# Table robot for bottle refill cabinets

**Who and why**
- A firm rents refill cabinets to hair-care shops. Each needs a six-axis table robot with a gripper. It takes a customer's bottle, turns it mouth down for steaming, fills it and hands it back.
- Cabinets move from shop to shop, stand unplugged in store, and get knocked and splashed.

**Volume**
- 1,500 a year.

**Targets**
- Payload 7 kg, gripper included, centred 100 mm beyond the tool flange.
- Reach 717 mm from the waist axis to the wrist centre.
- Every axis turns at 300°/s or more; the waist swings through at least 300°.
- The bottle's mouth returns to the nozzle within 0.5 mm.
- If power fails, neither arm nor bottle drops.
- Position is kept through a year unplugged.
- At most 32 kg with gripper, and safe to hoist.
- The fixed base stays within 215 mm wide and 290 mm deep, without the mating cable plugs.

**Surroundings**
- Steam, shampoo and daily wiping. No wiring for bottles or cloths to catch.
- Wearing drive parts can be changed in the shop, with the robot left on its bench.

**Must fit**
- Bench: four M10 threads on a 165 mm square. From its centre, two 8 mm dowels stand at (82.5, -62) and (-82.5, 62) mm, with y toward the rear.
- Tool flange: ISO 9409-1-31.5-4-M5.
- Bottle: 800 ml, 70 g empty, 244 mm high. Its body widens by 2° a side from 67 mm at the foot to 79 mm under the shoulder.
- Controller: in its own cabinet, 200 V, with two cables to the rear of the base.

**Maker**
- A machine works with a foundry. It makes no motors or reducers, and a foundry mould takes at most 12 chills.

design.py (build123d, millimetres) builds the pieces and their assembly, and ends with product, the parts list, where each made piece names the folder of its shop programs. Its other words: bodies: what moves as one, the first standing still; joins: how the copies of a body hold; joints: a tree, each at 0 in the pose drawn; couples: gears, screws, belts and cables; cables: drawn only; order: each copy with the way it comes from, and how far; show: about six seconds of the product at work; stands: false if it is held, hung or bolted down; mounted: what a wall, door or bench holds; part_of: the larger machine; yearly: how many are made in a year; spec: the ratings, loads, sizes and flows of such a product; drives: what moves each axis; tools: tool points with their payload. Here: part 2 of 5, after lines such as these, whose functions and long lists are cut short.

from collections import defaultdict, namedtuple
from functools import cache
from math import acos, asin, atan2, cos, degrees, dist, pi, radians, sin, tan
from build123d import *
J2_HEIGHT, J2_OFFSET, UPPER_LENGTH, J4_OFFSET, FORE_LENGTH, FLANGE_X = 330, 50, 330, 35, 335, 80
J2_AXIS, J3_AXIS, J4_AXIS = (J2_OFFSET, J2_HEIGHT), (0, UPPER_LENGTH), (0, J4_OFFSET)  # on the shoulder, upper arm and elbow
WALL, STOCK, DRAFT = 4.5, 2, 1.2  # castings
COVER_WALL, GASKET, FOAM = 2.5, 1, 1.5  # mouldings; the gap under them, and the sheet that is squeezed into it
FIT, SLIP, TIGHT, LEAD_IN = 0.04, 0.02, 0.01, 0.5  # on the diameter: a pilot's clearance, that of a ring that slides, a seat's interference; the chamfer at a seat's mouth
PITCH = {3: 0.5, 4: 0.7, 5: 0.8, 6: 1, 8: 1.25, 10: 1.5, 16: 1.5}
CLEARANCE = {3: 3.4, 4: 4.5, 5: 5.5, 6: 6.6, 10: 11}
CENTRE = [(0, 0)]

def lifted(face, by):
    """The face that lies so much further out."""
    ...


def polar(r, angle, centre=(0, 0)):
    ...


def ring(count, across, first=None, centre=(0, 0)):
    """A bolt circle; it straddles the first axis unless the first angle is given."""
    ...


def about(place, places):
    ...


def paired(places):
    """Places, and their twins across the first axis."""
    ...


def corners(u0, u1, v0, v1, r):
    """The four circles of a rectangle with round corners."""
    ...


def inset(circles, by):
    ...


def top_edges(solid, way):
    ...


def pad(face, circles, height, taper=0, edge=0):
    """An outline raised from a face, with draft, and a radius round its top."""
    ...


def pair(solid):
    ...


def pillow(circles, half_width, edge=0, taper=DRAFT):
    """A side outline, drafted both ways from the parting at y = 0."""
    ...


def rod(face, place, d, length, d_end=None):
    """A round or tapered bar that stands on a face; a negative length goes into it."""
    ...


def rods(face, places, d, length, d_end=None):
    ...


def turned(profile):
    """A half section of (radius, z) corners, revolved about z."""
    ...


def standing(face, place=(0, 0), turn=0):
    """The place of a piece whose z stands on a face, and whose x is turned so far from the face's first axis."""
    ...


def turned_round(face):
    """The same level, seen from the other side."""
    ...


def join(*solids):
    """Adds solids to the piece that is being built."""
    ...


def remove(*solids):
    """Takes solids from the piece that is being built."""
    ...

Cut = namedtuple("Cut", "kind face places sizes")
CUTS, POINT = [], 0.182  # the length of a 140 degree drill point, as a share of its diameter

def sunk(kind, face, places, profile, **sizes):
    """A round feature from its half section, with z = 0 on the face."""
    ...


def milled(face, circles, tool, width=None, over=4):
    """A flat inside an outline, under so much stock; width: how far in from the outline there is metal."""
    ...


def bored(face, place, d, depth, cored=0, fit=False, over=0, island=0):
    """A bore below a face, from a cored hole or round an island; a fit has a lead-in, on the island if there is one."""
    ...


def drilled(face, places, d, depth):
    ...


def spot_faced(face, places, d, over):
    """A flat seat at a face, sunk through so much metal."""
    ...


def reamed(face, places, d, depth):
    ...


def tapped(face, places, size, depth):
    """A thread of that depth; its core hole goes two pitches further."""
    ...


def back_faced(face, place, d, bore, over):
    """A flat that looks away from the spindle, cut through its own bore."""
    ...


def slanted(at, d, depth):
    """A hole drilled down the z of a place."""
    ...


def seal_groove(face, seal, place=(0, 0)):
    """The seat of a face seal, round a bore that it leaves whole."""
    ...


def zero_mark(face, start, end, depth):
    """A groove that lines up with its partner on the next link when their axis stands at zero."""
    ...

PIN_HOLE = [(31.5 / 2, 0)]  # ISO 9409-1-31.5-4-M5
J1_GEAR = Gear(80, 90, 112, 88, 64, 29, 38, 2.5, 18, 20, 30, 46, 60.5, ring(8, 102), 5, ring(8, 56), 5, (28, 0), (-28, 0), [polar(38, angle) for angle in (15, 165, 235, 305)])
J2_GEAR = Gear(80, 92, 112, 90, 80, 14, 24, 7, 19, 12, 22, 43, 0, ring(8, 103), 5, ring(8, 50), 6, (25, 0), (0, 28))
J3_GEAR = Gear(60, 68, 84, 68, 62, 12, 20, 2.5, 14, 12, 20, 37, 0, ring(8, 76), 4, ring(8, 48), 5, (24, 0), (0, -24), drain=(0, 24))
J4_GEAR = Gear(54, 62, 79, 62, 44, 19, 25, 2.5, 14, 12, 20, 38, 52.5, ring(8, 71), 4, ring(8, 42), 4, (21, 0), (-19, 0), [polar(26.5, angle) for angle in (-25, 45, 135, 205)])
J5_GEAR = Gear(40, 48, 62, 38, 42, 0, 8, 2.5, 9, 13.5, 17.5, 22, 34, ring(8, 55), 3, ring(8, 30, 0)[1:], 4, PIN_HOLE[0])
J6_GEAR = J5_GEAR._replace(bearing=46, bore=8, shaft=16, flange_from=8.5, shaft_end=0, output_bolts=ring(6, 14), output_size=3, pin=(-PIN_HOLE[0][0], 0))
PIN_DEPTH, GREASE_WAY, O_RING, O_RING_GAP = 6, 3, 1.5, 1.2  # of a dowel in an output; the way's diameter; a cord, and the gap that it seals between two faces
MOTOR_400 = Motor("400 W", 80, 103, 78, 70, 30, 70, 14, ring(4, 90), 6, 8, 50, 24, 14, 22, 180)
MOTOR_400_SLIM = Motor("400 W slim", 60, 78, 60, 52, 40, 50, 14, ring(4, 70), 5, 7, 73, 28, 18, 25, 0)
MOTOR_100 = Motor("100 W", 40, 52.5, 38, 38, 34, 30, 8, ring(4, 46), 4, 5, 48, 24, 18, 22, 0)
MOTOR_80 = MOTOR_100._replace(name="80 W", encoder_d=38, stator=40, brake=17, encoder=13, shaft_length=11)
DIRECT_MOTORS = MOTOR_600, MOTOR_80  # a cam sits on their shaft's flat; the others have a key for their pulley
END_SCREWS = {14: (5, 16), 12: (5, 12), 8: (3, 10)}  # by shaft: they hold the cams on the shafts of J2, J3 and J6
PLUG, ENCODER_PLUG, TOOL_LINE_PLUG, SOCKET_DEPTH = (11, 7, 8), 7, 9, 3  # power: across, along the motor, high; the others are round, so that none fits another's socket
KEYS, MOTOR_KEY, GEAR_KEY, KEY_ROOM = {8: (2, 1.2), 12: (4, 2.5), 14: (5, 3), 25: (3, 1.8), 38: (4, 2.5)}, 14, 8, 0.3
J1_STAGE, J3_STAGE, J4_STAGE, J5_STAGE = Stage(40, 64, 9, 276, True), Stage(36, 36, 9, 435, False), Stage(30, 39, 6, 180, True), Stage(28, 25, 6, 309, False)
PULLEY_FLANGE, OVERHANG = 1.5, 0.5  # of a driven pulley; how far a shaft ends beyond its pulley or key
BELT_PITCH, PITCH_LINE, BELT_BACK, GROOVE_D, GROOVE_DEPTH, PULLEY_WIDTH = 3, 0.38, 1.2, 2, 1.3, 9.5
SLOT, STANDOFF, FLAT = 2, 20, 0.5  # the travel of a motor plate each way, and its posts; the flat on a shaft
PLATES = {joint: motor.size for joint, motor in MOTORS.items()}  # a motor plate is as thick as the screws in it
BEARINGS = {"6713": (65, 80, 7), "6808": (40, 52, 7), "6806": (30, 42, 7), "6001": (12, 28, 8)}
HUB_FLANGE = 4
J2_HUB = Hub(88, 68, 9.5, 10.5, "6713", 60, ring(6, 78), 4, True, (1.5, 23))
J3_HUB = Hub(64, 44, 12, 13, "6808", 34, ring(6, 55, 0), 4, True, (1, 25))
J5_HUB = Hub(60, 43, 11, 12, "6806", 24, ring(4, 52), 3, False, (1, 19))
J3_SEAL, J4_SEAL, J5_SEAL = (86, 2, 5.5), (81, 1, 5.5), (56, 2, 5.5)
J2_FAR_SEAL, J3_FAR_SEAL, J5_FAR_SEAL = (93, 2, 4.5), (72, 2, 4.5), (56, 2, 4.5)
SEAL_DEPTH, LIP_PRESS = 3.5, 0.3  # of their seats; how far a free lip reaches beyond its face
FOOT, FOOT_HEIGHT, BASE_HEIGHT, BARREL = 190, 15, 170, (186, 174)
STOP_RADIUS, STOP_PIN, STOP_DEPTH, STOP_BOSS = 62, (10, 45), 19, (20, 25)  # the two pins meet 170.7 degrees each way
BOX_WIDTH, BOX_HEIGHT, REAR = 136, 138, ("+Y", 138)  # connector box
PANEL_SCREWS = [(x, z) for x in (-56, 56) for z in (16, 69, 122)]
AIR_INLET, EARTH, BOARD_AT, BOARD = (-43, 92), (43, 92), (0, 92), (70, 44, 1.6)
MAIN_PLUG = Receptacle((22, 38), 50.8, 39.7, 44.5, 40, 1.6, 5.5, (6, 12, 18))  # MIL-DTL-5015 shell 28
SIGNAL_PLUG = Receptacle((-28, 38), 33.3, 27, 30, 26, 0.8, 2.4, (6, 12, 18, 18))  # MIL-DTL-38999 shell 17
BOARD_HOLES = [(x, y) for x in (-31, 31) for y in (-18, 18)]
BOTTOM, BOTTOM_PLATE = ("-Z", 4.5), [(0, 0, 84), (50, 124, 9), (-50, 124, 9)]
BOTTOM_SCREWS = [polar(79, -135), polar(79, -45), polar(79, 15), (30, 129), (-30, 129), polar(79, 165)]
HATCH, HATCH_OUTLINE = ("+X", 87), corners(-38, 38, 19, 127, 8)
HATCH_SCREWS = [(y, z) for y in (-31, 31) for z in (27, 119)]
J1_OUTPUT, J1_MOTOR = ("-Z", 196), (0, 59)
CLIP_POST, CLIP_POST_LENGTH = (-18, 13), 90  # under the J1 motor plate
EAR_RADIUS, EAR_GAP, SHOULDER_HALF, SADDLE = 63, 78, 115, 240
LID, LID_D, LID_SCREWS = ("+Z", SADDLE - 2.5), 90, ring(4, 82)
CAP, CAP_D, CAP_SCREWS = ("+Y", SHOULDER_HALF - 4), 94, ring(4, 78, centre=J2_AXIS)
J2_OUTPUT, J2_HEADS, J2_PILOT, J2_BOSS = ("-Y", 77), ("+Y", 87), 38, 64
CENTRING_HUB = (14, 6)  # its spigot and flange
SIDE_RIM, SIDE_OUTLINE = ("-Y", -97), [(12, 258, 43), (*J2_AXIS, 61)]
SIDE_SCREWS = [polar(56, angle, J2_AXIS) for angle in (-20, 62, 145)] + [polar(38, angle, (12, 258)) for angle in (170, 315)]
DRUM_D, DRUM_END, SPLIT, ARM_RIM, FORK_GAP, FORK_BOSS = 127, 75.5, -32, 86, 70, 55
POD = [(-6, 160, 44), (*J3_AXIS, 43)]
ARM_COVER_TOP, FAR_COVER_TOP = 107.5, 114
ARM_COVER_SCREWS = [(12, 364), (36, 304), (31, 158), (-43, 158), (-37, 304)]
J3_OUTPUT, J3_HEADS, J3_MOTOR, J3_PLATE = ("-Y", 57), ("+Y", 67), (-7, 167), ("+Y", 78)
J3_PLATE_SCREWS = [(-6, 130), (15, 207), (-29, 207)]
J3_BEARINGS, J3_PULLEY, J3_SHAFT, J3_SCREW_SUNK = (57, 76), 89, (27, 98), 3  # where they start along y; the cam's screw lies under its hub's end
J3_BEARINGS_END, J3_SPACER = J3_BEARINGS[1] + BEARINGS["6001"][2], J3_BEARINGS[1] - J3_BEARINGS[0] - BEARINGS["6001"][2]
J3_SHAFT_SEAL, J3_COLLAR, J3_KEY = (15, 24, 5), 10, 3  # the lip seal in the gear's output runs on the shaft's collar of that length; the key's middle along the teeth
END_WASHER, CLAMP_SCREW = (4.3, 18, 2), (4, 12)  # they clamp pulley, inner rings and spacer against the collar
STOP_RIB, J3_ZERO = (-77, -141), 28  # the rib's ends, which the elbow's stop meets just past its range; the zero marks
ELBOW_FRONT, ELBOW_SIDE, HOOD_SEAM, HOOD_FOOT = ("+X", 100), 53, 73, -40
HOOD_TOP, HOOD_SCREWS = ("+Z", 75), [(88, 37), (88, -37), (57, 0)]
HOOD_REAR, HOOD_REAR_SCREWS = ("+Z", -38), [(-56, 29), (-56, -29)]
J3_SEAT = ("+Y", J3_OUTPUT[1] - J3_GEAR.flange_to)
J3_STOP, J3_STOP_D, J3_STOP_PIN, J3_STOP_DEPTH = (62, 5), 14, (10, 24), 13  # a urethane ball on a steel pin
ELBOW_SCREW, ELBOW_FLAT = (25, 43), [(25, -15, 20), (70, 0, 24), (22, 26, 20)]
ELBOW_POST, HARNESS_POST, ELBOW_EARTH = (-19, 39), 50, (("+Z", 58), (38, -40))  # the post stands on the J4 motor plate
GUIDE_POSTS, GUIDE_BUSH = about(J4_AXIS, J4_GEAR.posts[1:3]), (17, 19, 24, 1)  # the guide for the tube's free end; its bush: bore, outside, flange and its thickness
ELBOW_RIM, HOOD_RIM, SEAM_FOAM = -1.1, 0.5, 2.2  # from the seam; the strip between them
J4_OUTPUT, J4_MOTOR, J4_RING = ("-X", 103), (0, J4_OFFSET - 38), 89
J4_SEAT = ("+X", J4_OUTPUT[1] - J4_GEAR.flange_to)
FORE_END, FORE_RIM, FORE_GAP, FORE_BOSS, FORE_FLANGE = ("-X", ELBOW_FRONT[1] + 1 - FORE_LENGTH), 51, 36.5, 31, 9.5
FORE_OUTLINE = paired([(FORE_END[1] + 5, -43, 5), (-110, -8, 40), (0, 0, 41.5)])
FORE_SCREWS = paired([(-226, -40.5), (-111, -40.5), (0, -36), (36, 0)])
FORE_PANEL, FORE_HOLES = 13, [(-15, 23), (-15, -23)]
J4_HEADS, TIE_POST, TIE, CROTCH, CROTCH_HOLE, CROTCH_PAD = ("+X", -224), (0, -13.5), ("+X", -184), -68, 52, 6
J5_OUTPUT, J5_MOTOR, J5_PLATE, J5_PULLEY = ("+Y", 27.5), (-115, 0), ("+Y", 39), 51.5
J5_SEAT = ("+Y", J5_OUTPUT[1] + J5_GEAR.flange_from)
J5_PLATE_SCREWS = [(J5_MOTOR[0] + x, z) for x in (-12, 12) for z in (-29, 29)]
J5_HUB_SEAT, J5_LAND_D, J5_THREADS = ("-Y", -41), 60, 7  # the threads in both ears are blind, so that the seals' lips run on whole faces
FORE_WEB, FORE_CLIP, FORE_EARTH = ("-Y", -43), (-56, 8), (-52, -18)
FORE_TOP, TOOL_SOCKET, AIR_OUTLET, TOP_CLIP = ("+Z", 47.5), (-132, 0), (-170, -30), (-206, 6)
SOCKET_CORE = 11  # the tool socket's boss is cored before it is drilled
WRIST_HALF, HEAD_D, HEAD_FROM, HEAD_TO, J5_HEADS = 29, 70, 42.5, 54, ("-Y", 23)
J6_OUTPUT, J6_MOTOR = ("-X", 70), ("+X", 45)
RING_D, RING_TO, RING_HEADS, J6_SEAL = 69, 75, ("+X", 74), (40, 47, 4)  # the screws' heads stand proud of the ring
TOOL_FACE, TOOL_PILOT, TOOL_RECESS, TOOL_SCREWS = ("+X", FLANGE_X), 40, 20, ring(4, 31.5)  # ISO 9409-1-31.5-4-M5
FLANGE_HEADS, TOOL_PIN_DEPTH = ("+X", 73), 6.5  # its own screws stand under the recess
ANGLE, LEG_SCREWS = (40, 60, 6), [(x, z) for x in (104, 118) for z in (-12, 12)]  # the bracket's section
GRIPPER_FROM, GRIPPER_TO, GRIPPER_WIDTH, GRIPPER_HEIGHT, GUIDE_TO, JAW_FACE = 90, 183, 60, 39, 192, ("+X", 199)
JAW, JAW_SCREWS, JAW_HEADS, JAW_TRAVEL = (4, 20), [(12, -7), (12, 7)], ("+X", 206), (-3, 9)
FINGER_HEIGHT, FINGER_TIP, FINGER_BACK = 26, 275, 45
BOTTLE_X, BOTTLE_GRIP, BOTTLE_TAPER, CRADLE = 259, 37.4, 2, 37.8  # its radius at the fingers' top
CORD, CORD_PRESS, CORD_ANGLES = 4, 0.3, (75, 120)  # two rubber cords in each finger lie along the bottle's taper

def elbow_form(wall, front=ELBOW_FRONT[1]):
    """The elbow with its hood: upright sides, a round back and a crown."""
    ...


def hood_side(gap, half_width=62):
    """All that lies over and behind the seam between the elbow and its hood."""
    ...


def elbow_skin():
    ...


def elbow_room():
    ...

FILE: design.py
def make_elbow():
    near, far = ("+Y", ELBOW_SIDE), ("-Y", -ELBOW_SIDE)
    outside, width = BEARINGS[J3_HUB.bearing][1:]
    with BuildPart() as elbow:
        join(elbow_skin())
        remove(elbow_room())
        milled(ELBOW_FRONT, corners(-70, 70, -35, 100, 32), 63, width=63, over=5)
        bored(ELBOW_FRONT, J4_AXIS, J4_GEAR.flange + 0.6, ELBOW_FRONT[1] - J4_SEAT[1], cored=J4_GEAR.back - 2 * STOCK)
        bored(ELBOW_FRONT, J4_AXIS, J4_SEAL[0], SEAL_DEPTH, cored=J4_GEAR.flange, fit=True)
        zero_mark(ELBOW_FRONT, (0, -11), (0, -18), 1.5)
        bored(J4_SEAT, J4_AXIS, J4_GEAR.back, 13, cored=J4_GEAR.back - 2 * STOCK, fit=True)
        tapped(J4_SEAT, about(J4_AXIS, J4_GEAR.housing_bolts), J4_GEAR.housing_size, 14)
        bored(near, (0, 0), 90, 0, cored=J3_GEAR.flange - 2 * STOCK, over=3)
        bored(near, (0, 0), J3_GEAR.flange + 0.6, ELBOW_SIDE - J3_SEAT[1], cored=J3_GEAR.back - 2 * STOCK)
        bored(near, (0, 0), J3_SEAL[0], SEAL_DEPTH, cored=J3_GEAR.flange, fit=True)
        milled(near, ELBOW_FLAT, 20, over=6)
        zero_mark(near, polar(46, J3_ZERO), polar(55, J3_ZERO), 0.5)
        bored(J3_SEAT, (0, 0), J3_GEAR.back, 12, cored=J3_GEAR.back - 2 * STOCK, fit=True)
        tapped(J3_SEAT, J3_GEAR.housing_bolts, J3_GEAR.housing_size, 12)
        reamed(near, [J3_STOP], J3_STOP_PIN[0], J3_STOP_DEPTH)
        spot_faced(near, [ELBOW_SCREW], 8, 2)
        tapped(near, [ELBOW_SCREW], 4, 7)
        bored(far, (0, 0), 90, 0, cored=outside - 6, over=3)
        bored(far, (0, 0), outside - TIGHT, width, cored=outside - 6, fit=True)
        seal_groove(far, J3_FAR_SEAL)
        spot_faced(HOOD_TOP, HOOD_SCREWS, 16, 2)
        tapped(HOOD_TOP, HOOD_SCREWS, 4, 10.5)
        milled(ELBOW_EARTH[0], [(u, v, 4) for u, v in about(ELBOW_EARTH[1], [(-6, -2), (6, -2), (6, 5), (-6, 5)])], 8, over=2)
        tapped(ELBOW_EARTH[0], ELBOW_EARTH[1:], 4, 7)
        spot_faced(("-Z", -45), HOOD_REAR_SCREWS, 6, 4)
        tapped(("-Z", -45), HOOD_REAR_SCREWS, 4, 9)
    return elbow.part


def fore_fork(wall=0):
    return pillow(inset(paired([(CROTCH - 12, -60, 8), (60, -60, 8)]) + [(CROTCH - 8, 30, -8), (CROTCH - 8, -30, -8)], -wall), FORE_GAP + wall, 4 + wall)


FORE_WINDOW = paired([(FORE_END[1] + 17.5, -32.5, 6), *inset(FORE_OUTLINE[1:3], FORE_FLANGE)])


@cache
def fore_skin():
    return pillow(inset([(x - STOCK * (x < -200), z, r) for x, z, r in FORE_OUTLINE], -1.1), FORE_RIM + STOCK)


@cache
def fore_gap():
    return fore_fork() - pair(rod(("+Y", FORE_BOSS), (0, 0), 81, 10)) - pair(rod(("+Y", FORE_BOSS - 1.5), (0, 0), J5_LAND_D - 1, 5))


@cache
def fore_room():
    with BuildPart() as room:
        join(pillow(corners(J4_HEADS[1] + 1.5, CROTCH - 14, -44, 44, 6), FORE_RIM - 6, 3))
        join(pad(("+Y", -FORE_RIM - STOCK), FORE_WINDOW, 2 * (FORE_RIM + STOCK)))
        remove(fore_fork(WALL))
        remove(*pair(rod(lifted(J5_SEAT, 1.5), (0, 0), J5_HUB.flange, -3)))
        join(rod(("+Y", -45), (0, 0), 39, 90))
        join(rod(lifted(FORE_END, 5), (0, 0), 16, -20) & fore_skin(), rod(("+X", CROTCH - 8), (0, 0), CROTCH_HOLE, 10))
        remove(*[solid for boss in rods(("+Y", FORE_RIM - 13), FORE_SCREWS[:2] + FORE_SCREWS[-2:], 10.5, 16) for solid in pair(boss)])
        remove(*[pad(lifted(J5_PLATE, 1.5), corners(J5_MOTOR[0] - 18, J5_MOTOR[0] + 18, z, z + 26, 4), -10) for z in (-50, 24)])
        remove(*rods(lifted(FORE_WEB, 1), [FORE_CLIP, FORE_EARTH], 10, -5), rod(lifted(FORE_TOP, -8), TOOL_SOCKET, 26, 8), rod(lifted(FORE_TOP, -11), AIR_OUTLET, 13, 11), rod(lifted(FORE_TOP, -9), TOP_CLIP, 10, 9))
        join(rod(lifted(FORE_TOP, -9), TOOL_SOCKET, SOCKET_CORE, 12) & fore_skin())
    return room.part


def make_forearm():
    pilot = ("-X", J4_OUTPUT[1] - FORE_LENGTH)
    with BuildPart() as fore:
        join(fore_skin())
        remove(fore_gap())
        remove(fore_room())
        for rim in (("+Y", FORE_RIM), ("-Y", -FORE_RIM)):
            milled(rim, corners(FORE_END[1] - 14, 54, -60, 60, 32), 63, width=63, over=4)
            tapped(rim, FORE_SCREWS, 4, 8)
        bored(("+Y", FORE_RIM), (0, 0), J5_GEAR.flange + 0.6, FORE_RIM - J5_SEAT[1], cored=39)
        bored(J5_SEAT, (0, 0), J5_GEAR.bearing, 13, cored=39, fit=True)
        back_faced(("-Y", FORE_BOSS), (0, 0), J5_LAND_D, J5_GEAR.bearing, 2)
        tapped(J5_SEAT, J5_GEAR.housing_bolts, J5_GEAR.housing_size, J5_THREADS)
        milled(J5_PLATE, corners(J5_MOTOR[0] - 25, J5_MOTOR[0] + 25, -35, 35, 5), 10, width=15, over=14)
        tapped(J5_PLATE, J5_PLATE_SCREWS, 4, 10.5)
        milled(("+Y", -26), corners(J4_HEADS[1], J4_HEADS[1] + 17, -34, 34, 8), 16, over=FORE_RIM + 26)
        bored(("-Y", -FORE_RIM), (0, 0), J5_HUB.flange + 2, FORE_RIM + J5_HUB_SEAT[1], cored=39)
        bored(J5_HUB_SEAT, (0, 0), J5_HUB.spigot, 13, cored=39, fit=True)
        back_faced(("+Y", -FORE_BOSS), (0, 0), J5_LAND_D, J5_HUB.spigot, 2)
        tapped(J5_HUB_SEAT, J5_HUB.bolts, J5_HUB.size, J5_THREADS)
        spot_faced(FORE_WEB, [FORE_CLIP, FORE_EARTH], 12, 2)
        tapped(FORE_WEB, [FORE_CLIP, FORE_EARTH], 4, 8)
        milled(FORE_END, corners(-66, 66, -62, 62, 32), 63, over=4)
        bored(FORE_END, (0, 0), J4_GEAR.output, pilot[1] - FORE_END[1], cored=16, fit=True)
        bored(pilot, (0, 0), J4_GEAR.bore, 10, cored=16)
        drilled(pilot, J4_GEAR.output_bolts, CLEARANCE[4], 10)
        tapped(pilot, [TIE_POST, J4_GEAR.grease], 4, 10)
        reamed(pilot, [J4_GEAR.pin], 5, 5)
        zero_mark(FORE_END, (0, -47), (0, -51), 3)
        zero_mark(("+Z", 42.5), (0, 1 - FORE_BOSS), (0, -42), 2.7)
        spot_faced(FORE_TOP, [TOOL_SOCKET], 23, 3)
        tapped(FORE_TOP, [TOOL_SOCKET], 16, 11.5)
        spot_faced(FORE_TOP, [AIR_OUTLET], 9, 3)
        tapped(FORE_TOP, [AIR_OUTLET], 5, 13)
        milled(FORE_TOP, corners(TOP_CLIP[0] - 6.5, TOP_CLIP[0] + 6.5, TOP_CLIP[1] - 20, TOP_CLIP[1] + 7, 4), 8, over=3)
        tapped(FORE_TOP, [TOP_CLIP], 4, 6)
    return fore.part


@cache
def wrist_skin():
    with BuildPart() as skin:
        join(pillow(paired([(-17, -13, 18), (42, -23, 8)]), WRIST_HALF, 5))
        r = HEAD_D / 2
        head = standing(("+X", HEAD_FROM)) * turned([(0, -2), (r - 4, -2), (r - 1, 2), (r - 1, 5.5), (r, 6.5), (r, 20), (0, 20)])  # it steps down toward its back
        join(head & pillow(corners(HEAD_FROM - 0.3, HEAD_TO + STOCK + 0.5, -40, 40, 2), 40))
    return skin.part


@cache
def wrist_room():
    with BuildPart() as room:
        join(pad(("+X", -27), corners(-21.5, 21.5, -21.5, 21.5, 4), 76), rod(lifted(J6_MOTOR, STOCK), (0, 0), J6_GEAR.flange - 2 * STOCK, 15))
        join(rod(("-Y", -15), (0, 0), BEARINGS["6806"][1] - 2 * STOCK, WRIST_HALF - 15))
    return room.part


def make_wrist():
    head, near, far = ("+X", HEAD_TO), ("+Y", WRIST_HALF), ("-Y", -WRIST_HALF)
    with BuildPart() as wrist:
        join(wrist_skin())
        remove(wrist_room())
        milled(head, [(0, 0, 46)], 20, width=20, over=3)
        bored(head, (0, 0), J6_GEAR.flange, HEAD_TO - J6_MOTOR[1], cored=40, fit=True)
        milled(lifted(J6_MOTOR, -11), corners(-22, 22, -22, 22, 6), 12, width=12, over=13)  # room for the motor's flange and screws
        tapped(J6_MOTOR, J6_GEAR.housing_bolts, J6_GEAR.housing_size, 9)
        bored(near, (0, 0), J5_GEAR.output, WRIST_HALF - J5_OUTPUT[1], fit=True, over=9)
        seal_groove(near, J5_SEAL)
        drilled(J5_OUTPUT, J5_GEAR.output_bolts, CLEARANCE[4], 7)
        reamed(J5_OUTPUT, PIN_HOLE, 5, 7)
        bored(far, (0, 0), BEARINGS[J5_HUB.bearing][1] + SLIP, 9, cored=BEARINGS["6806"][1] - 2 * STOCK, fit=True)
        bored(J5_HEADS, (0, 0), 39, 0, over=44)
        seal_groove(far, J5_FAR_SEAL)
        zero_mark(("+Z", 31), (0, -14), (0, -WRIST_HALF), 1.2)
    return wrist.part


# ---------------------------------------------------------------- moulded covers and their gaskets
POCKET_D, COVER_SEAT = 9, 3
LIMITER_D, LIMITER_HOLE = 5.5, 5.42  # in each screw's hole a metal sleeve stands on the casting: it bears the screw, and keeps the gasket's gap


def pocket(face, place, toward, grown=0, height=40):
    """The well that a cover screw sits in; it opens sideways, away from the place toward."""
    r = POCKET_D / 2 + grown
    way = degrees(atan2(place[1] - toward[1], place[0] - toward[0]))
    return pad(face, [(*place, r), (*polar(18, way, place), r + 1)] if place != toward else [(*place, r)], height, -DRAFT)


Cover = namedtuple("Cover", "form rim screws wall")


@cache
def cover_outside(cover):
    """A cover's outer body, with the wells for its screws."""
    with BuildPart() as outside:
        join(cover.form(0))
        remove(*[pocket(lifted(cover.rim, COVER_SEAT), place, toward) for place, toward in cover.screws])
    return outside.part


def cover_room(cover):
    return cover.form(cover.wall) - [pocket(lifted(cover.rim, -2), place, toward, cover.wall - 0.6) for place, toward in cover.screws]


def cover_holes(cover):
    return rods(cover.rim, [place for place, _ in cover.screws], LIMITER_HOLE, COVER_SEAT)


def cover_shell(cover):
    join(cover_outside(cover))
    remove(cover_room(cover))
    remove(*cover_holes(cover))


def arm_cover_form(wall, top=ARM_COVER_TOP):
    """An oblong that is lower at the elbow."""
    body = pad(("+Y", ARM_RIM + GASKET), inset(POD, wall), 40, 3)
    body = body.split(Plane((0, top - wall, UPPER_LENGTH), z_dir=(0, 1, 0.035)), Keep.BOTTOM)
    return body.fillet(14 - wall, top_edges(body, "+Y")).solid()


def fore_cover_form(wall):
    """A flat rim and a raised panel; toward J4 the rim ramps up to the panel, and is notched for the last two screws."""
    rim, high = ("+Y", FORE_RIM + GASKET), FORE_PANEL - wall
    ramp = [(-166, rim[1] + 45.5, 40 + wall), (80, rim[1] + 45.5, 40 + wall), (-235, rim[1] + 66, 40 + wall)]
    body = pad(rim, inset(FORE_OUTLINE, wall), high, 3) - pad(("+Z", -60), ramp, 120)
    body -= [pad(lifted(rim, 5.5 - wall), inset([(x - 2, z, 6), (x + 12, z * 1.25, 5), (x - 20, z * 1.1, 8)][::1 if z > 0 else -1], -0.6 * wall), 12, -35) for x, z in FORE_SCREWS[::6]]
    return body + pad(rim, inset(paired([(-190, -14, 23), (0, 0, 34.5)]), 1.05 * wall), high, 20, 3.5 - wall)


def side_cover_form(wall):
    return pad(lifted(SIDE_RIM, GASKET), inset(SIDE_OUTLINE, wall), SHOULDER_HALF + SIDE_RIM[1] - GASKET - wall, 10, 11 - wall)


def hatch_form(wall):
    return pad(lifted(HATCH, GASKET), inset(HATCH_OUTLINE, wall), 5.8 - wall, 12, 3 - wall)


ARM_COVER = Cover(arm_cover_form, ("+Y", ARM_RIM + GASKET), tuple((p, (0, min(p[1], UPPER_LENGTH))) for p in ARM_COVER_SCREWS), COVER_WALL)
FAR_COVER = ARM_COVER._replace(form=lambda wall: arm_cover_form(wall, FAR_COVER_TOP))
FORE_COVER = Cover(fore_cover_form, ("+Y", FORE_RIM + GASKET), tuple((p, (min(p[0] + 9 * (p[0] < -200), 0), 0 if p[0] > -200 else p[1] * 0.8)) for p in FORE_SCREWS), COVER_WALL)
SIDE_COVER = Cover(side_cover_form, lifted(SIDE_RIM, GASKET), tuple((p, SIDE_OUTLINE[p[1] > 300][:2]) for p in SIDE_SCREWS), COVER_WALL)
HATCH_COVER = Cover(hatch_form, lifted(HATCH, GASKET), tuple((p, (p[0] * 0.8, p[1] + (6 if p[1] < 73 else -6))) for p in HATCH_SCREWS), 2)


def make_arm_cover():
    with BuildPart() as cover:
        cover_shell(ARM_COVER)
    return cover.part


def make_arm_cover_far():
    """Its mirror image, and deeper for the harness."""
    with BuildPart() as cover:
        cover_shell(FAR_COVER)
        mirror(about=Plane.XZ, mode=Mode.REPLACE)
    return cover.part


def clip_holes():
    """Blind holes in the forearm cover, for a light clip of the user's."""
    return [standing(lifted(FORE_COVER.rim, FORE_PANEL), place) * turned([(0, -9.5), (1.05, -9.5), (1.15, -1), (1.6, 0), (0, 0)]) for place in FORE_HOLES]


def clip_bosses():
    return rods(lifted(FORE_COVER.rim, FORE_PANEL - 2), FORE_HOLES, 5.8, -9, 5.4)


def make_forearm_cover():
    with BuildPart() as cover:
        cover_shell(FORE_COVER)
        join(*clip_bosses())
        remove(*clip_holes())
    return cover.part


def make_shoulder_cover():
    with BuildPart() as cover:
        cover_shell(SIDE_COVER)
    return cover.part


def make_battery_cover():
    with BuildPart() as cover:
        cover_shell(HATCH_COVER)
    return cover.part


HOOD_WELLS = [(HOOD_TOP, p, (p[0] - 3, 0) if p[1] else p) for p in HOOD_SCREWS] + [(HOOD_REAR, p, (0, p[1])) for p in HOOD_REAR_SCREWS]


@cache
def hood_outside():
    with BuildPart() as outside:
        join(elbow_form(0))
        remove(*[pocket(lifted(face, COVER_WALL), place, toward, height=125) for face, place, toward in HOOD_WELLS])
    return outside.part


def hood_room():
    """All that the core of the hood's mould forms: its inside, the room for the ring round J4, and the holes and seats of its screws."""
    with BuildPart() as room:
        join(elbow_form(COVER_WALL) - [pocket(face, place, toward, COVER_WALL - 0.3, 130) for face, place, toward in HOOD_WELLS])
        join(rod(("+X", 69), J4_AXIS, J4_RING + 2 * (HOOD_RIM - ELBOW_RIM), 40) & hood_outside())
        join(*[rod(face, place, LIMITER_HOLE, COVER_WALL) for face, place, _ in HOOD_WELLS])
    return room.part


def make_hood():
    with BuildPart() as hood:
        join(hood_outside() & hood_side(HOOD_RIM))
        remove(hood_room())
    return hood.part


def make_hood_seal():
    """A foam strip on the elbow's rim and over the ring round J4."""
    over_ring = ("+X", 69), J4_AXIS
    with BuildPart() as strip:
        join((elbow_form(0.5) - elbow_form(4)) & hood_side(ELBOW_RIM))
        remove(hood_side(ELBOW_RIM + SEAM_FOAM) - rod(*over_ring, J4_RING + 2 * SEAM_FOAM, 60))
        remove(rod(*over_ring, J4_RING, 60), *rods(lifted(HOOD_TOP, 1), HOOD_SCREWS[:2], 10.6, -6))
    return strip.part


def gasket(face, outside, inside, screws):
    with BuildPart() as sheet:
        join(pad(face, outside, FOAM))
        remove(pad(face, inside, FOAM) - rods(face, screws, 12, FOAM))
        remove(*rods(face, screws, LIMITER_D + 0.5, FOAM))
    return sheet.part


def make_arm_gasket():
    return gasket(("+Y", ARM_RIM), POD, inset(POD, 6), ARM_COVER_SCREWS)


def make_forearm_gasket():
    return gasket(("+Y", FORE_RIM), FORE_OUTLINE, inset(FORE_WINDOW, 0.5), FORE_SCREWS)


def make_shoulder_gasket():
    return gasket(SIDE_RIM, SIDE_OUTLINE, inset(SIDE_OUTLINE, 9), SIDE_SCREWS)


def make_battery_gasket():
    return gasket(HATCH, HATCH_OUTLINE, inset(HATCH_OUTLINE, 5), HATCH_SCREWS)


# ---------------------------------------------------------------- sheet pieces
def motor_plate(face, circles, motor, at, screws, angle, tube=None, posts=()):
    """A plate that the motor hangs under; its slots tighten the belt."""
    thick, r = motor.size, CLEARANCE[4] / 2
    with BuildPart() as plate:
        join(pad(face, circles, thick))
        remove(rod(face, at, motor.pilot + 0.3, thick), *([rod(face, *tube, thick)] if tube else []))
        remove(*[pad(face, [(*polar(way * SLOT, angle, screw), r) for way in (1, -1)], thick) for screw in screws])
        tapped(lifted(face, thick), about(at, motor.bolts), motor.size, thick + 2)
        for post in posts:
            tapped(lifted(face, thick), [post], 4, thick + 2)
    return plate.part


J1_PLATE = ("+Z", J1_OUTPUT[1] - J1_GEAR.length - STANDOFF - PLATES["J1"])
J4_PLATE = ("+X", J4_OUTPUT[1] - J4_GEAR.length - STANDOFF - PLATES["J4"])


def make_j1_motor_plate():
    edge = [(-22, -33, 8), (22, -33, 8), (37, 10, 8), (34, 93, 8), (-34, 93, 8), (-37, 10, 8)]
    return motor_plate(J1_PLATE, edge, MOTOR_400, J1_MOTOR, J1_GEAR.posts, 90, ((0, 0), 33), [CLIP_POST])


def make_j3_motor_plate():
    return motor_plate(J3_PLATE, [(-6, 129.5, 7.4), (17.5, 143, 5.5), (17, 209, 6), (-31, 209, 6), (-31.5, 143, 5.5)], MOTOR_400_SLIM, J3_MOTOR, J3_PLATE_SCREWS, 90)


def make_j4_motor_plate():
    return motor_plate(J4_PLATE, [(-17, -19, 5), (17, -19, 5), (23.2, 23, 5.5), (19.5, 56, 6), (-19.5, 56, 6), (-23.2, 23, 5.5)], MOTOR_100, J4_MOTOR, about(J4_AXIS, J4_GEAR.posts), 90, (J4_AXIS, 24), [ELBOW_POST])


J4_GUIDE = lifted(turned_round(J4_PLATE), PLATES["J4"])


def make_j4_tube_guide():
    """It stays on the gear's posts while the motor plate slides under it, and holds the cable tube's free end in the middle of the fast shaft."""
    face, thick, (right, left) = turned_round(J4_PLATE), PLATES["J4"], GUIDE_POSTS
    with BuildPart() as guide:
        join(pad(face, [(*J4_AXIS, 13), (18.5, J4_OFFSET + 7, -5), (*right, 5), (*left, 5), (-18.5, J4_OFFSET + 7, -5)], thick))
        remove(*rods(face, GUIDE_POSTS, 4.2, thick))
        reamed(J4_GUIDE, [J4_AXIS], GUIDE_BUSH[1], thick + 1)
    return guide.part


def make_j5_motor_plate():
    return motor_plate(J5_PLATE, corners(J5_MOTOR[0] - 22, J5_MOTOR[0] + 22, -34.5, 34.5, 4), MOTOR_100, J5_MOTOR, J5_PLATE_SCREWS, 0)


PANEL, CONNECTOR_PLATE, BOARD_SPACER = 2, 5, 8
BOARD_POSTS, OUTER_PANEL = about(BOARD_AT, BOARD_HOLES), lifted(REAR, CONNECTOR_PLATE)


def flange_screws(receptacle):
    return [(x * receptacle.square / 2, y * receptacle.square / 2) for x in (-1, 1) for y in (-1, 1)]


RECEPTACLE_SCREWS = [place for plug in (MAIN_PLUG, SIGNAL_PLUG) for place in about(plug.at, flange_screws(plug))]


def make_connector_plate():
    through = CONNECTOR_PLATE + 2
    with BuildPart() as plate:
        join(pad(REAR, corners(-62, 62, 9, 129, 5), CONNECTOR_PLATE))
        remove(*[rod(REAR, plug.at, plug.body + 0.5, CONNECTOR_PLATE) for plug in (MAIN_PLUG, SIGNAL_PLUG)])
        drilled(OUTER_PANEL, PANEL_SCREWS, CLEARANCE[4], through)
        tapped(OUTER_PANEL, RECEPTACLE_SCREWS + BOARD_POSTS, 3, through)
        tapped(OUTER_PANEL, [EARTH], 4, through)
        tapped(OUTER_PANEL, [AIR_INLET], 5, through)
    return plate.part

def make_bottom_plate():
    with BuildPart() as plate:
        join(pad(BOTTOM, BOTTOM_PLATE, PANEL))
        remove(*rods(BOTTOM, BOTTOM_SCREWS, CLEARANCE[4], PANEL))
    return plate.part


LID_HOLE = 20


def make_shoulder_lid():
    with BuildPart() as lid:
        join(rod(LID, (0, 0), LID_D, PANEL))
        remove(rod(LID, (0, 0), LID_HOLE, PANEL), *rods(LID, LID_SCREWS, CLEARANCE[3], PANEL))
    return lid.part


BRACKET = ANGLE[2]
BRACKET_BACK, LEG = ("+X", GRIPPER_FROM - BRACKET), ("-Y", -GRIPPER_WIDTH / 2)
ANGLE_CORNER = BRACKET_BACK[1], LEG[1] - BRACKET


def make_gripper_bracket():
    """A slice of angle."""
    front = ("+X", GRIPPER_FROM)
    with BuildPart() as bracket:
        with BuildSketch():
            with Locations(ANGLE_CORNER):
                Rectangle(ANGLE[0], BRACKET, align=Align.MIN)
                Rectangle(BRACKET, ANGLE[1], align=Align.MIN)
        extrude(amount=GRIPPER_HEIGHT / 2, both=True)
        drilled(front, TOOL_SCREWS, CLEARANCE[5], BRACKET + 0.5)
        reamed(front, PIN_HOLE, 5, BRACKET + 1)
        drilled(lifted(LEG, BRACKET), LEG_SCREWS, CLEARANCE[4], BRACKET + 0.5)
    return bracket.part


def make_battery_board():
    with BuildPart() as board:
        with BuildSketch():
            Rectangle(*BOARD[:2])
            with Locations(*BOARD_HOLES):
                Circle(1.6, mode=Mode.SUBTRACT)
        extrude(amount=BOARD[2])
    return board.part


# ---------------------------------------------------------------- turned pieces, about their own z
def lathed(outside, inside=()):
    """Turns the piece that is being built. Outside and inside are runs of (diameter, from z, to z), rising; each end is chamfered."""
    def run(steps, sign):
        points = list(dict.fromkeys((d / 2, z) for d, *ends in steps for z in ends))
        (r0, z0), (r1, z1), c = points[0], points[-1], sign * LEAD_IN
        return [(r0 - c, z0), (r0, z0 + LEAD_IN), *points[1:-1], (r1, z1 - LEAD_IN), (r1 - c, z1)]
    outer, low, high = run(outside, 1), outside[0][1], outside[-1][2]
    inner = run(inside, -1) if inside else [(0, low), (0, high)]
    if inner[0][1] > low:
        inner = [(0, low), (0, inner[0][1]), (inner[1][0], inner[0][1]), *inner[2:]]
    CUTS.append(Cut("turn", None, [], dict(outside=outer, inside=inner)))
    join(turned([*outer, *reversed(inner)]))


RELIEF = (1.5, 0.2)  # wide and deep


def relieved(shoulder, d):
    """The groove in a ground seat of that diameter, in which the wheel runs out at a shoulder."""
    width, floor = RELIEF[0], d / 2 - RELIEF[1]
    sunk("relief", shoulder, CENTRE, [(floor, 0), (d, 0), (d, width), (floor, width)], d=2 * floor, width=width)


def hub(size):
    bore, _, width = BEARINGS[size.bearing]
    seat = [(bore - SLIP, -size.reach - width, -size.spigot_length)] if size.slides else [(bore + TIGHT, -size.reach - width, -size.reach), (bore + 3, -size.reach, -size.spigot_length)]
    with BuildPart() as piece:
        lathed([*seat, (size.spigot - FIT, -size.spigot_length, 0), (size.flange, 0, HUB_FLANGE)], [(size.bore, -size.reach - width, HUB_FLANGE)])
        drilled(("+Z", HUB_FLANGE), size.bolts, CLEARANCE[size.size], HUB_FLANGE + 0.5)
    return piece.part


def make_j2_hub():
    return hub(J2_HUB)


def make_j3_hub():
    return hub(J3_HUB)


def make_j5_hub():
    return hub(J5_HUB)


def make_j2_centring_hub():
    """It also shuts the gear's output, on an O-ring, and carries the grease tube."""
    spigot, thick = CENTRING_HUB
    with BuildPart() as piece:
        lathed([(J2_PILOT - FIT, -spigot, 0), (J2_BOSS, 0, thick)])
        drilled(("+Z", thick), J2_GEAR.output_bolts, CLEARANCE[6], thick + 0.5)
        tapped(("+Z", thick), [(0, -J2_GEAR.grease[1])], 4, thick + 2)
    return piece.part


CAP_THICK, CAP_SEAT = SHOULDER_HALF - CAP[1], 1.8


def make_shoulder_cap():
    screws = about((-J2_AXIS[0], -J2_AXIS[1]), CAP_SCREWS)
    with BuildPart() as cap:
        lathed([(CAP_D, 0, CAP_THICK)])
        spot_faced(("+Z", CAP_SEAT), screws, POCKET_D, CAP_THICK - CAP_SEAT)
        drilled(("+Z", CAP_SEAT), screws, CLEARANCE[4], CAP_SEAT + 0.5)
        drilled(("+Z", CAP_THICK), [(0, -J2_GEAR.grease[1])], CLEARANCE[4], CAP_THICK + 0.5)
    return cap.part


TUBE_COLLAR, TUBE_LIP = 3, 9


def cable_tube(gear, d, bore, past, collar_fit):
    """Keeps the harness off the gear's fast shaft, and ends so far past the posts; its collar is shut in between the output and the link."""
    end = gear.length + STANDOFF + past
    with BuildPart() as tube:
        lathed([(d, -TUBE_LIP, 0), (gear.bore + 7 + collar_fit, 0, TUBE_COLLAR), (d, TUBE_COLLAR, end)], [(bore, -TUBE_LIP, end)])
    return tube.part


def make_j1_cable_tube():
    return cable_tube(J1_GEAR, 27.5, 24, 8, -0.1)


def make_j4_cable_tube():
    """Its collar is pressed in, and its free end turns in a bush."""
    return cable_tube(J4_GEAR, GUIDE_BUSH[0] - 0.1, 13.8, 11, FIT)


def tip_radius(teeth):
    return teeth * BELT_PITCH / pi / 2 - PITCH_LINE


def key_seat(shaft):
    """The floor of a shaft's keyway, which lies toward +x."""
    return "+X", shaft / 2 - KEYS[shaft][1]


def key_outline(shaft, length, middle=0):
    width = KEYS[shaft][0]
    return [(0, middle + way * (length - width) / 2, width / 2) for way in (-1, 1)]


def key_top(shaft):
    return key_seat(shaft)[1] + KEYS[shaft][0]


def hub_keyway(shaft, low, high):
    return slab(0, key_top(shaft) + KEY_ROOM, -KEYS[shaft][0] / 2, KEYS[shaft][0] / 2, low, high)


def pulley(stage, shaft, screw=None, boss=0):
    """An HTD 3M pulley on a key. It stops on a shoulder, and a set screw on the key keeps it there; or its boss is clamped against a bearing."""
    tip, back = tip_radius(stage.driven), boss or PULLEY_FLANGE * stage.facing
    with BuildPart() as wheel:
        lathed([(shaft + 7 if boss else round(2 * tip + 4), -back, 0)] * (back > 0) + [(2 * tip, 0, PULLEY_WIDTH)], [(shaft, -back, PULLEY_WIDTH)])
        remove(hub_keyway(shaft, -back, PULLEY_WIDTH))
        if screw:
            tapped(("+X", tip), [(0, PULLEY_WIDTH / 2)], screw, tip - shaft / 2 + 2 * PITCH[screw])
        with BuildSketch():
            with PolarLocations(tip - GROOVE_DEPTH + GROOVE_D, stage.driven, 180 / stage.driven):
                SlotOverall(2 * GROOVE_D, GROOVE_D)
        extrude(amount=PULLEY_WIDTH, mode=Mode.SUBTRACT)
    return wheel.part


def make_j1_pulley():
    return pulley(J1_STAGE, J1_GEAR.shaft, 4)


def make_j3_pulley():
    return pulley(J3_STAGE, J3_GEAR.bore, boss=J3_PULLEY - J3_BEARINGS_END)


def make_j4_pulley():
    return pulley(J4_STAGE, J4_GEAR.shaft, 3)


def make_j5_pulley():
    return pulley(J5_STAGE, J5_GEAR.shaft, 3)


def j3_shaft_steps():
    """Diameter, from and to: the cam's seat, the collar, the m5 seat of both bearings, and the pulley's seat."""
    d, (collar, seat, length) = J3_GEAR.bore, [y - J3_SHAFT[0] for y in (J3_BEARINGS[0], J3_BEARINGS_END, J3_SHAFT[1])]
    return [(d - TIGHT, 0, collar - J3_COLLAR), (J3_SHAFT_SEAL[0], collar - J3_COLLAR, collar), (d + TIGHT, collar, seat), (d - SLIP, seat, length)]


def make_j3_input_shaft():
    """Its seats are ground, and run out in a relief on each side of the collar. That is hard for the seal's lip, which a cone leads onto it."""
    d, (cam, (collar, start, end), *rest) = J3_GEAR.bore, j3_shaft_steps()
    with BuildPart() as shaft:
        lathed([cam, (collar - 2, start, start), (collar, start + 2, end), *rest])
        relieved(("-Z", start), d)
        relieved(("+Z", end), d)
        tapped(("-Z", 0), CENTRE, END_SCREWS[d][0], 10)
        tapped(("+Z", J3_SHAFT[1] - J3_SHAFT[0]), CENTRE, CLAMP_SCREW[0], 11)
        milled(("+X", d / 2 - FLAT), corners(-9, 9, -6, 16, 5), 10, over=1)
        milled(key_seat(d), key_outline(d, GEAR_KEY, J3_PULLEY + J3_KEY - J3_SHAFT[0]), KEYS[d][0], over=KEYS[d][1])
    return shaft.part


def make_j6_motor_flange():
    thick, recess = J6_OUTPUT[1] - J6_GEAR.flange_to - J6_MOTOR[1], J6_GEAR.length - J6_GEAR.flange_to + 0.3
    with BuildPart() as flange:
        lathed([(J6_GEAR.flange - FIT, 0, thick)], [(MOTOR_80.pilot, 0, thick - recess), (J6_GEAR.back, thick - recess, thick)])
        drilled(("+Z", thick), J6_GEAR.housing_bolts, CLEARANCE[3], thick + 0.5)
        tapped(("+Z", thick), MOTOR_80.bolts, MOTOR_80.size, thick + 2)
    return flange.part


def make_seal_ring():
    length, step, seat = RING_TO - HEAD_TO, J6_OUTPUT[1] - J6_GEAR.flange_from - HEAD_TO, RING_HEADS[1] - HEAD_TO
    with BuildPart() as piece:
        lathed([(RING_D, 0.2, length)], [(J6_GEAR.flange + 4, 0.2, O_RING_GAP), (J6_GEAR.flange, O_RING_GAP, step), (J6_SEAL[1], step, length)])
        zero_mark(("+Z", length), (0, 26), (0, RING_D / 2 + 1), 0.5)
        spot_faced(("+Z", seat), J6_GEAR.housing_bolts, 6, length - seat)
        drilled(("+Z", seat), J6_GEAR.housing_bolts, CLEARANCE[3], seat - step + 0.5)
    return piece.part


def make_tool_flange():  # ISO 9409-1-31.5-4-M5
    thick, seat = FLANGE_X - J6_OUTPUT[1], FLANGE_HEADS[1] - J6_OUTPUT[1]
    with BuildPart() as flange:
        lathed([(J6_GEAR.shaft / 2 - FIT, -2, 0), (TOOL_PILOT, 0, thick)], [(TOOL_RECESS, seat, thick)])
        drilled(("+Z", seat), J6_GEAR.output_bolts, CLEARANCE[J6_GEAR.output_size], seat + 0.5)
        reamed(("+Z", thick), [J6_GEAR.pin], 5, thick + 1)
        reamed(("+Z", thick), PIN_HOLE, 5, TOOL_PIN_DEPTH)
        zero_mark(("+Z", thick), (0, 17), (0, TOOL_PILOT / 2 + 1), 0.5)
        tapped(("+Z", thick), TOOL_SCREWS, 5, thick + 2)
    return flange.part


def make_gripper_adapter():
    thick = BRACKET_BACK[1] - FLANGE_X
    with BuildPart() as adapter:
        lathed([(TOOL_RECESS - FIT, -3, 0), (TOOL_PILOT, 0, thick)])
        drilled(("+Z", thick), TOOL_SCREWS, CLEARANCE[5], thick + 0.5)
        reamed(("+Z", thick), PIN_HOLE, 5, thick + 1)
    return adapter.part


# ---------------------------------------------------------------- fingers
def cord_places(up):
    """Where the cords' axes leave a finger on the side of the bottle's mouth, which lies up (1) or down (-1); z runs on along the taper."""
    return [Pos(BOTTLE_X, 0, up * FINGER_HEIGHT / 2) * Rot(0, 0, angle) * Pos(BOTTLE_GRIP + CORD / 2 - CORD_PRESS, 0, 0) * Rot(0, 90 - up * (90 - BOTTLE_TAPER), 0) for angle in CORD_ANGLES]


def finger_plan():
    root = JAW_FACE[1]
    with BuildSketch() as plan:
        Polygon((root, JAW[0]), (FINGER_TIP, JAW[0]), (FINGER_TIP, FINGER_BACK), (root + 19, FINGER_BACK), (root, JAW[1] + 6), align=None)
        fillet(plan.vertices().sort_by_distance((root + 19, FINGER_BACK, 0))[0], 14)
        fillet(plan.vertices().sort_by_distance((FINGER_TIP, FINGER_BACK, 0))[0], 3)
        with Locations((BOTTLE_X, 0)):
            Circle(CRADLE, mode=Mode.SUBTRACT)
    return plan.face()


def make_finger(up=1):
    """The far finger is the near one's mirror image: its cords lean the other way."""
    with BuildPart() as finger:
        extrude(finger_plan(), amount=FINGER_HEIGHT / 2, both=True)
        for place in cord_places(up):
            slanted(place * Pos(0, 0, 8), CORD - 0.1, FINGER_HEIGHT + 9)
        spot_faced(JAW_HEADS, JAW_SCREWS, 6.5, 20)
        drilled(JAW_HEADS, JAW_SCREWS, CLEARANCE[3], JAW_HEADS[1] - JAW_FACE[1] + 0.5)
    return finger.part


def make_finger_far():
    return make_finger(-1)


# ---------------------------------------------------------------- bought: gears and motors
def tube(inside, outside, low, high):
    r = inside / 2
    return turned([(r, low), (outside / 2, low), (outside / 2, high), (r, high)])


def d_shaft(d, low, high, flat_from):
    """A shaft with a flat toward +x."""
    return tube(0, d, low, high) - pad(("+Z", flat_from), corners(d / 2 - FLAT, d + 5, -d, d, 1), high - flat_from)


def teeth_zone(gear):
    end = gear.length - 4 if gear.back > gear.cup else gear.flange_to - 2
    return max(end - 10, gear.width + 1.5), end


def rollers(gear, play=0):
    """The track of the crossed rollers."""
    middle, r = (gear.nose + gear.width - 0.5) / 2, gear.output / 2
    return turned([(r - 1, middle - 3 - play), (r + 2 + play, middle), (r - 1, middle + 3 + play)])


J2_RECESS = CENTRING_HUB[0] - (J2_HEADS[1] - J2_OUTPUT[1]) + O_RING_GAP


def grease_ways(gear):
    return [way for way in (gear.grease, gear.drain) if way]


def make_flexspline(gear):
    """The output ring with the thin toothed cup behind it."""
    hollow = gear.shaft_end > 0 and gear.bore > 0
    with BuildPart() as output:
        join(tube(0, gear.output - FIT, 0, gear.width), rollers(gear))
        join(tube(gear.cup - 1, gear.cup, gear.width - 0.5, teeth_zone(gear)[1]), tube(30, gear.cup, gear.width - 0.5, gear.width))
        if hollow:
            remove(tube(0, gear.bore, 0, gear.width), tube(0, gear.bore + 7, 0, TUBE_COLLAR))
        elif gear is J3_GEAR:
            remove(tube(0, gear.shaft, 0, gear.width), tube(0, J3_SHAFT_SEAL[1], 0, J3_SHAFT_SEAL[2] + 0.5))
        elif gear.bore:  # the way in for the cam's screw
            remove(tube(0, gear.shaft / 2, 0, gear.width))
        if gear is J2_GEAR:
            remove(tube(0, J2_PILOT, 0, J2_RECESS))
        remove(*rods(("+Z", 0), gear.output_bolts, gear.output_size, gear.width - 1), rod(("+Z", 0), gear.pin, 5, PIN_DEPTH))
        if gear.grease:
            remove(*rods(("+Z", 0), grease_ways(gear), GREASE_WAY, gear.width))
    return output.part


def make_roller_bearing(gear):
    with BuildPart() as outer:
        join(tube(gear.output + 0.06, gear.bearing - FIT, gear.nose, gear.width - 0.6))
        remove(rollers(gear, 0.06))
    return outer.part


def o_ring_level(gear):
    """J5 is seated by its front, the others by their back."""
    return gear.flange_from - O_RING if gear is J5_GEAR else gear.flange_to + min(5, (gear.length - gear.flange_to) / 2)


def pilot_d(gear):
    return gear.bearing if gear is J5_GEAR else gear.back


def make_circular_spline(gear):
    """The toothed ring, with the flange and the back of the unit."""
    first, last = teeth_zone(gear)
    with BuildPart() as housing:
        join(tube(0, gear.flange - FIT, gear.flange_from, gear.flange_to), tube(0, gear.back - FIT, gear.flange_to, gear.length))
        join(tube(0, gear.bearing - FIT, min(gear.width - 0.6, gear.flange_from), gear.flange_to))
        remove(tube(0, gear.bearing - FIT, 0, gear.width - 0.6), tube(0, max(gear.output, gear.cup) + 1, 0, gear.width + 0.5), tube(0, gear.cup + (1 if gear is J5_GEAR else 2), 0, first))
        remove(tube(0, gear.cup + 0.1, 0, last + 0.5), tube(0, gear.shaft + 0.1, 0, gear.length))
        remove(*rods(("+Z", gear.flange_from), gear.housing_bolts, CLEARANCE[gear.housing_size], gear.flange_to - gear.flange_from))
        remove(tube(pilot_d(gear) - 2.6, pilot_d(gear) + 1, o_ring_level(gear) - 1.05, o_ring_level(gear) + 1.05))
        if gear.posts:
            remove(*rods(("+Z", gear.length), [(u, -v) for u, v in gear.posts], 4, -8))
    return housing.part


def pulley_root(gear):
    """The depth at which the teeth of the pulley on a gear's input shaft begin."""
    return gear.shaft_end - OVERHANG - PULLEY_WIDTH


def make_wave_generator(gear):
    """The cam with its ball bearing, on the input shaft."""
    first, last = teeth_zone(gear)
    with BuildPart() as cam:
        join(tube(gear.cup - 9, gear.cup - 1.1, first, last), tube(0, gear.cup - 8, first + 1, last - 1))
        if gear.shaft_end:
            join(tube(0, gear.shaft, gear.width + 1, gear.shaft_end), tube(0, gear.shaft + 3, gear.length + 0.5, pulley_root(gear) - PULLEY_FLANGE * bool(gear.posts)))
            remove(pad(key_seat(gear.shaft), key_outline(gear.shaft, GEAR_KEY, pulley_root(gear) + PULLEY_WIDTH / 2), 4))
        else:
            join(tube(0, gear.shaft, gear.width + 1, gear.length))
        if gear.posts:
            remove(tube(0, gear.bore, 0, gear.shaft_end))
        elif gear.bore:
            low, high = {J2_GEAR.bore: (gear.width + 6, gear.length), J3_GEAR.bore: (0, J3_OUTPUT[1] - J3_SHAFT[0]), J6_GEAR.bore: (14, gear.length)}[gear.bore]
            remove(d_shaft(gear.bore, low, high, low), tube(0, CLEARANCE[END_SCREWS[gear.bore][0]], 0, gear.length))
        if gear is J3_GEAR:
            remove(tube(0, 10, gear.length - J3_SCREW_SUNK, gear.length))
    return cam.part


def octagon(across, low, high):
    return pad(("+Z", low), [(*polar((across / 2 - 2) / cos(pi / 8), 22.5 + 45 * k), 2) for k in range(8)], high - low)


def sockets(motor):
    """The places of the power and the encoder plug, z out of the motor's side. The J6 motor has both beside its brake, on the J5 axis."""
    seam = -motor.stator - motor.brake
    power, encoder = (seam + 13.3, seam + 5.3) if motor is MOTOR_80 else (seam + motor.brake / 2, seam - motor.encoder / 2)
    return [Rot(0, 0, side) * standing(("+X", d / 2 - SOCKET_DEPTH), (0, z)) for side, d, z in ((0, motor.brake_d, power), (motor.encoder_side, motor.encoder_d, encoder))]


def make_motor_plug(by=0):
    """The power plug, with a keyway in one flank; its socket is so much narrower."""
    with BuildPart() as plug:
        join(pad(("+Z", 0), inset(corners(-PLUG[0] / 2, PLUG[0] / 2, -PLUG[1] / 2, PLUG[1] / 2, 2), by), PLUG[2]))
        remove(rod(("+Z", 0), (PLUG[0] / 2, 0), 2, SOCKET_DEPTH))
    return plug.part


def make_round_plug(d, by=0):
    """A signal plug, keyed in the same way."""
    with BuildPart() as plug:
        join(tube(0, d - 2 * by, 0, PLUG[2]))
        remove(rod(("+Z", 0), (d / 2, 0), 2, SOCKET_DEPTH))
    return plug.part


def make_stator(motor):
    half = motor.frame / 2
    with BuildPart() as stator:
        join(pad(("+Z", -motor.flange), corners(-half, half, -half, half, motor.frame / 10), motor.flange) & tube(0, motor.corner, -motor.flange, 0))
        join(octagon(motor.body, -motor.stator, -motor.flange), tube(0, motor.pilot - FIT, 0, 2.5))
        remove(tube(0, motor.frame / 2 + 1, 7 - motor.stator, -7), tube(0, motor.shaft + 0.06, -motor.stator, 3))
        remove(*rods(("+Z", 0), motor.bolts, CLEARANCE[motor.size], -motor.flange))
    return stator.part


def key_middle(motor):
    return motor.shaft_length - OVERHANG - MOTOR_KEY / 2


def make_rotor(motor):
    """The shaft with its magnets, its brake disc and its code disc."""
    seam = -motor.stator - motor.brake
    with BuildPart() as rotor:
        join(d_shaft(motor.shaft, seam - 5, motor.shaft_length, 2.5) if motor in DIRECT_MOTORS else tube(0, motor.shaft, seam - 5, motor.shaft_length))
        join(tube(0, motor.frame / 2, 7.2 - motor.stator, -7.2))
        join(tube(0, motor.brake_d - 12, -motor.stator - 4, -motor.stator - 1.5), tube(0, motor.encoder_d - 12, seam - 5, seam - 4))
        if motor in DIRECT_MOTORS:
            size, length = END_SCREWS[motor.shaft]
            remove(rod(("+Z", motor.shaft_length), (0, 0), size, 2 - length))
        else:
            remove(pad(key_seat(motor.shaft), key_outline(motor.shaft, MOTOR_KEY, key_middle(motor)), 4))
    return rotor.part


def make_brake(motor):
    seam = -motor.stator - motor.brake
    with BuildPart() as brake:
        join(tube(motor.shaft + 1, motor.brake_d, seam, -motor.stator))
        remove(tube(0, motor.brake_d - 10, -motor.stator - 4.3, -motor.stator), sockets(motor)[0] * make_motor_plug(TIGHT), sockets(motor)[1] * make_round_plug(ENCODER_PLUG, TIGHT))
    return brake.part


def make_encoder(motor):
    seam = -motor.stator - motor.brake
    with BuildPart() as encoder:
        join(pad(("-Z", seam), [(0, 0, motor.encoder_d / 2)], motor.encoder, edge=2))
        remove(tube(0, motor.encoder_d - 10, seam - 7, seam), sockets(motor)[1] * make_round_plug(ENCODER_PLUG, TIGHT))
    return encoder.part


def make_motor_pulley(stage, motor):
    tip = 2 * tip_radius(stage.driver)
    with BuildPart() as wheel:
        join(tube(0, tip, 0, PULLEY_WIDTH), tube(0, tip + 4, -0.8, 0))
        if not stage.facing:
            join(tube(0, tip + 4, PULLEY_WIDTH, PULLEY_WIDTH + 0.8))
        with BuildSketch():
            with PolarLocations(tip / 2 - GROOVE_DEPTH + GROOVE_D, stage.driver, 180 / stage.driver):
                SlotOverall(2 * GROOVE_D, GROOVE_D)
        extrude(amount=PULLEY_WIDTH, mode=Mode.SUBTRACT)
        remove(tube(0, motor.shaft, -1, PULLEY_WIDTH + 1), hub_keyway(motor.shaft, -1, PULLEY_WIDTH + 1), rod(("+X", 0), (0, PULLEY_WIDTH / 2), 3, tip / 2))
    return wheel.part


def make_key(shaft, length):
    with BuildPart() as key:
        join(pad(("+X", 0), key_outline(shaft, length), KEYS[shaft][0]))
    return key.part


def make_belt(stage, face, driven, driver):
    """The belt's back; its teeth lie in the pulleys' grooves."""
    wheels = [(*driven, tip_radius(stage.driven)), (*driver, tip_radius(stage.driver))]
    face = lifted(face, (PULLEY_WIDTH - stage.width) / 2)
    with BuildPart() as belt:
        join(pad(face, inset(wheels, -BELT_BACK), stage.width))
        remove(pad(face, wheels, stage.width))
    return belt.part


# ---------------------------------------------------------------- bought: standard parts
HEADS = {"ISO4762": {3: (5.5, 3, 2.5), 4: (7, 4, 3), 5: (8.5, 5, 4), 6: (10, 6, 5), 10: (16, 10, 8)}, "ISO7380": {3: (5.7, 1.65, 2), 4: (7.6, 2.2, 2.5), 5: (9.5, 2.75, 3)}}


def hexagon(across_flats, low, high):
    return Solid.extrude(Face(Wire.make_polygon([(*p, low) for p in ring(6, across_flats / cos(pi / 6))])), (0, 0, high - low))


@cache
def make_screw(standard, size, length):
    r, tip = size / 2, 0.12 * size
    with BuildPart() as screw:
        if standard == "ISO4026":
            join(turned([(0, -length), (r - tip, -length), (r, tip - length), (r, 0), (0, 0)]))
            remove(hexagon(size / 2, -0.4 * length, 0))
        else:
            d, high, key = HEADS[standard][size]
            crown = [(d / 2, 0.9 * high), (0.45 * d, high)] if standard == "ISO4762" else [(d / 2, 0.15 * high), (0.45 * d, 0.4 * high), (0.35 * d, 0.75 * high), (0.22 * d, high)]
            join(turned([(0, -length), (r - tip, -length), (r, tip - length), (r, 0), (d / 2, 0), *crown, (0, high)]))
            remove(hexagon(key, 0.45 * high, high))
    return screw.part


def make_anchor_screw():  # it ends at the bench, whose thread isn't drawn
    return make_screw("ISO4762", 10, FOOT_HEIGHT + 2)


def revolved(*profile):
    with BuildPart() as piece:
        join(turned(profile))
    return piece.part


def make_ring(inside, outside, high):
    return revolved((inside / 2, 0), (outside / 2, 0), (outside / 2, high), (inside / 2, high))


def make_dowel(d, length):
    return revolved((0, 0), (0.4 * d, 0), (d / 2, 0.1 * d), (d / 2, length - 0.1 * d), (0.4 * d, length), (0, length))


PULL_THREAD = (3, 6)


def make_pull_dowel(d, length):  # the form of DIN 7979 D, ground to g6 so that it slides in H7 holes
    """A screw in its end draws it out again; its flat lets the air out of a blind hole."""
    with BuildPart() as pin:
        join(make_dowel(d, length))
        remove(tube(0, PULL_THREAD[0], length - PULL_THREAD[1], length), slab(d / 2 - 0.15, d, -d, d, 0, length))
    return pin.part


def make_sealing_cap(d, high):
    """A steel cup in a rubber case, drawn as fitted; its closed end lies on z = 0."""
    r = d / 2 + TIGHT
    return revolved((0, 0), (0, -1), (r - 1.2, -1), (r - 1.2, -high), (r - 0.4, -high), (r, 0.6 - high), (r, 0))


def make_guide_bush():
    bore, outside, flange, thick = GUIDE_BUSH
    r, out = bore / 2, outside / 2 + TIGHT
    return revolved((r + 0.5, -PLATES["J4"]), (out, -PLATES["J4"]), (out, 0), (flange / 2, 0), (flange / 2, thick), (r, thick), (r, 0.5 - PLATES["J4"]))


def make_stop_pin():
    """A slotted spring pin as fitted; it is half a millimetre larger when free."""
    d, length = STOP_PIN
    with BuildPart() as pin:
        join(turned([(0.3 * d, 0), (0.45 * d, 0), ((d + FIT) / 2, 2), ((d + FIT) / 2, length), (0.3 * d, length)]))
        remove(slab(0, d, -0.4, 0.4, 0, length))
    return pin.part


def make_inner_ring(name):
    """With the groove in which the balls hold it."""
    bore, outside, width = BEARINGS[name]
    r, middle = bore / 2 + 0.16 * (outside - bore), width / 2
    return revolved((bore / 2, 0), (r, 0), (r, middle - 1.5), (r - 1, middle - 0.5), (r - 1, middle + 0.5), (r, middle + 1.5), (r, width), (bore / 2, width))


def make_outer_ring(name):
    """With its balls and seals."""
    bore, outside, width = BEARINGS[name]
    r, land, middle = bore / 2 + 0.16 * (outside - bore) + 0.03, outside / 2 - 0.14 * (outside - bore), width / 2
    balls = (r, middle + 1.5), (r - 1, middle + 0.5), (r - 1, middle - 0.5), (r, middle - 1.5)
    return revolved((r, 0.3), (land, 0.3), (land, 0), (outside / 2, 0), (outside / 2, width), (land, width), (land, width - 0.3), (r, width - 0.3), *balls)
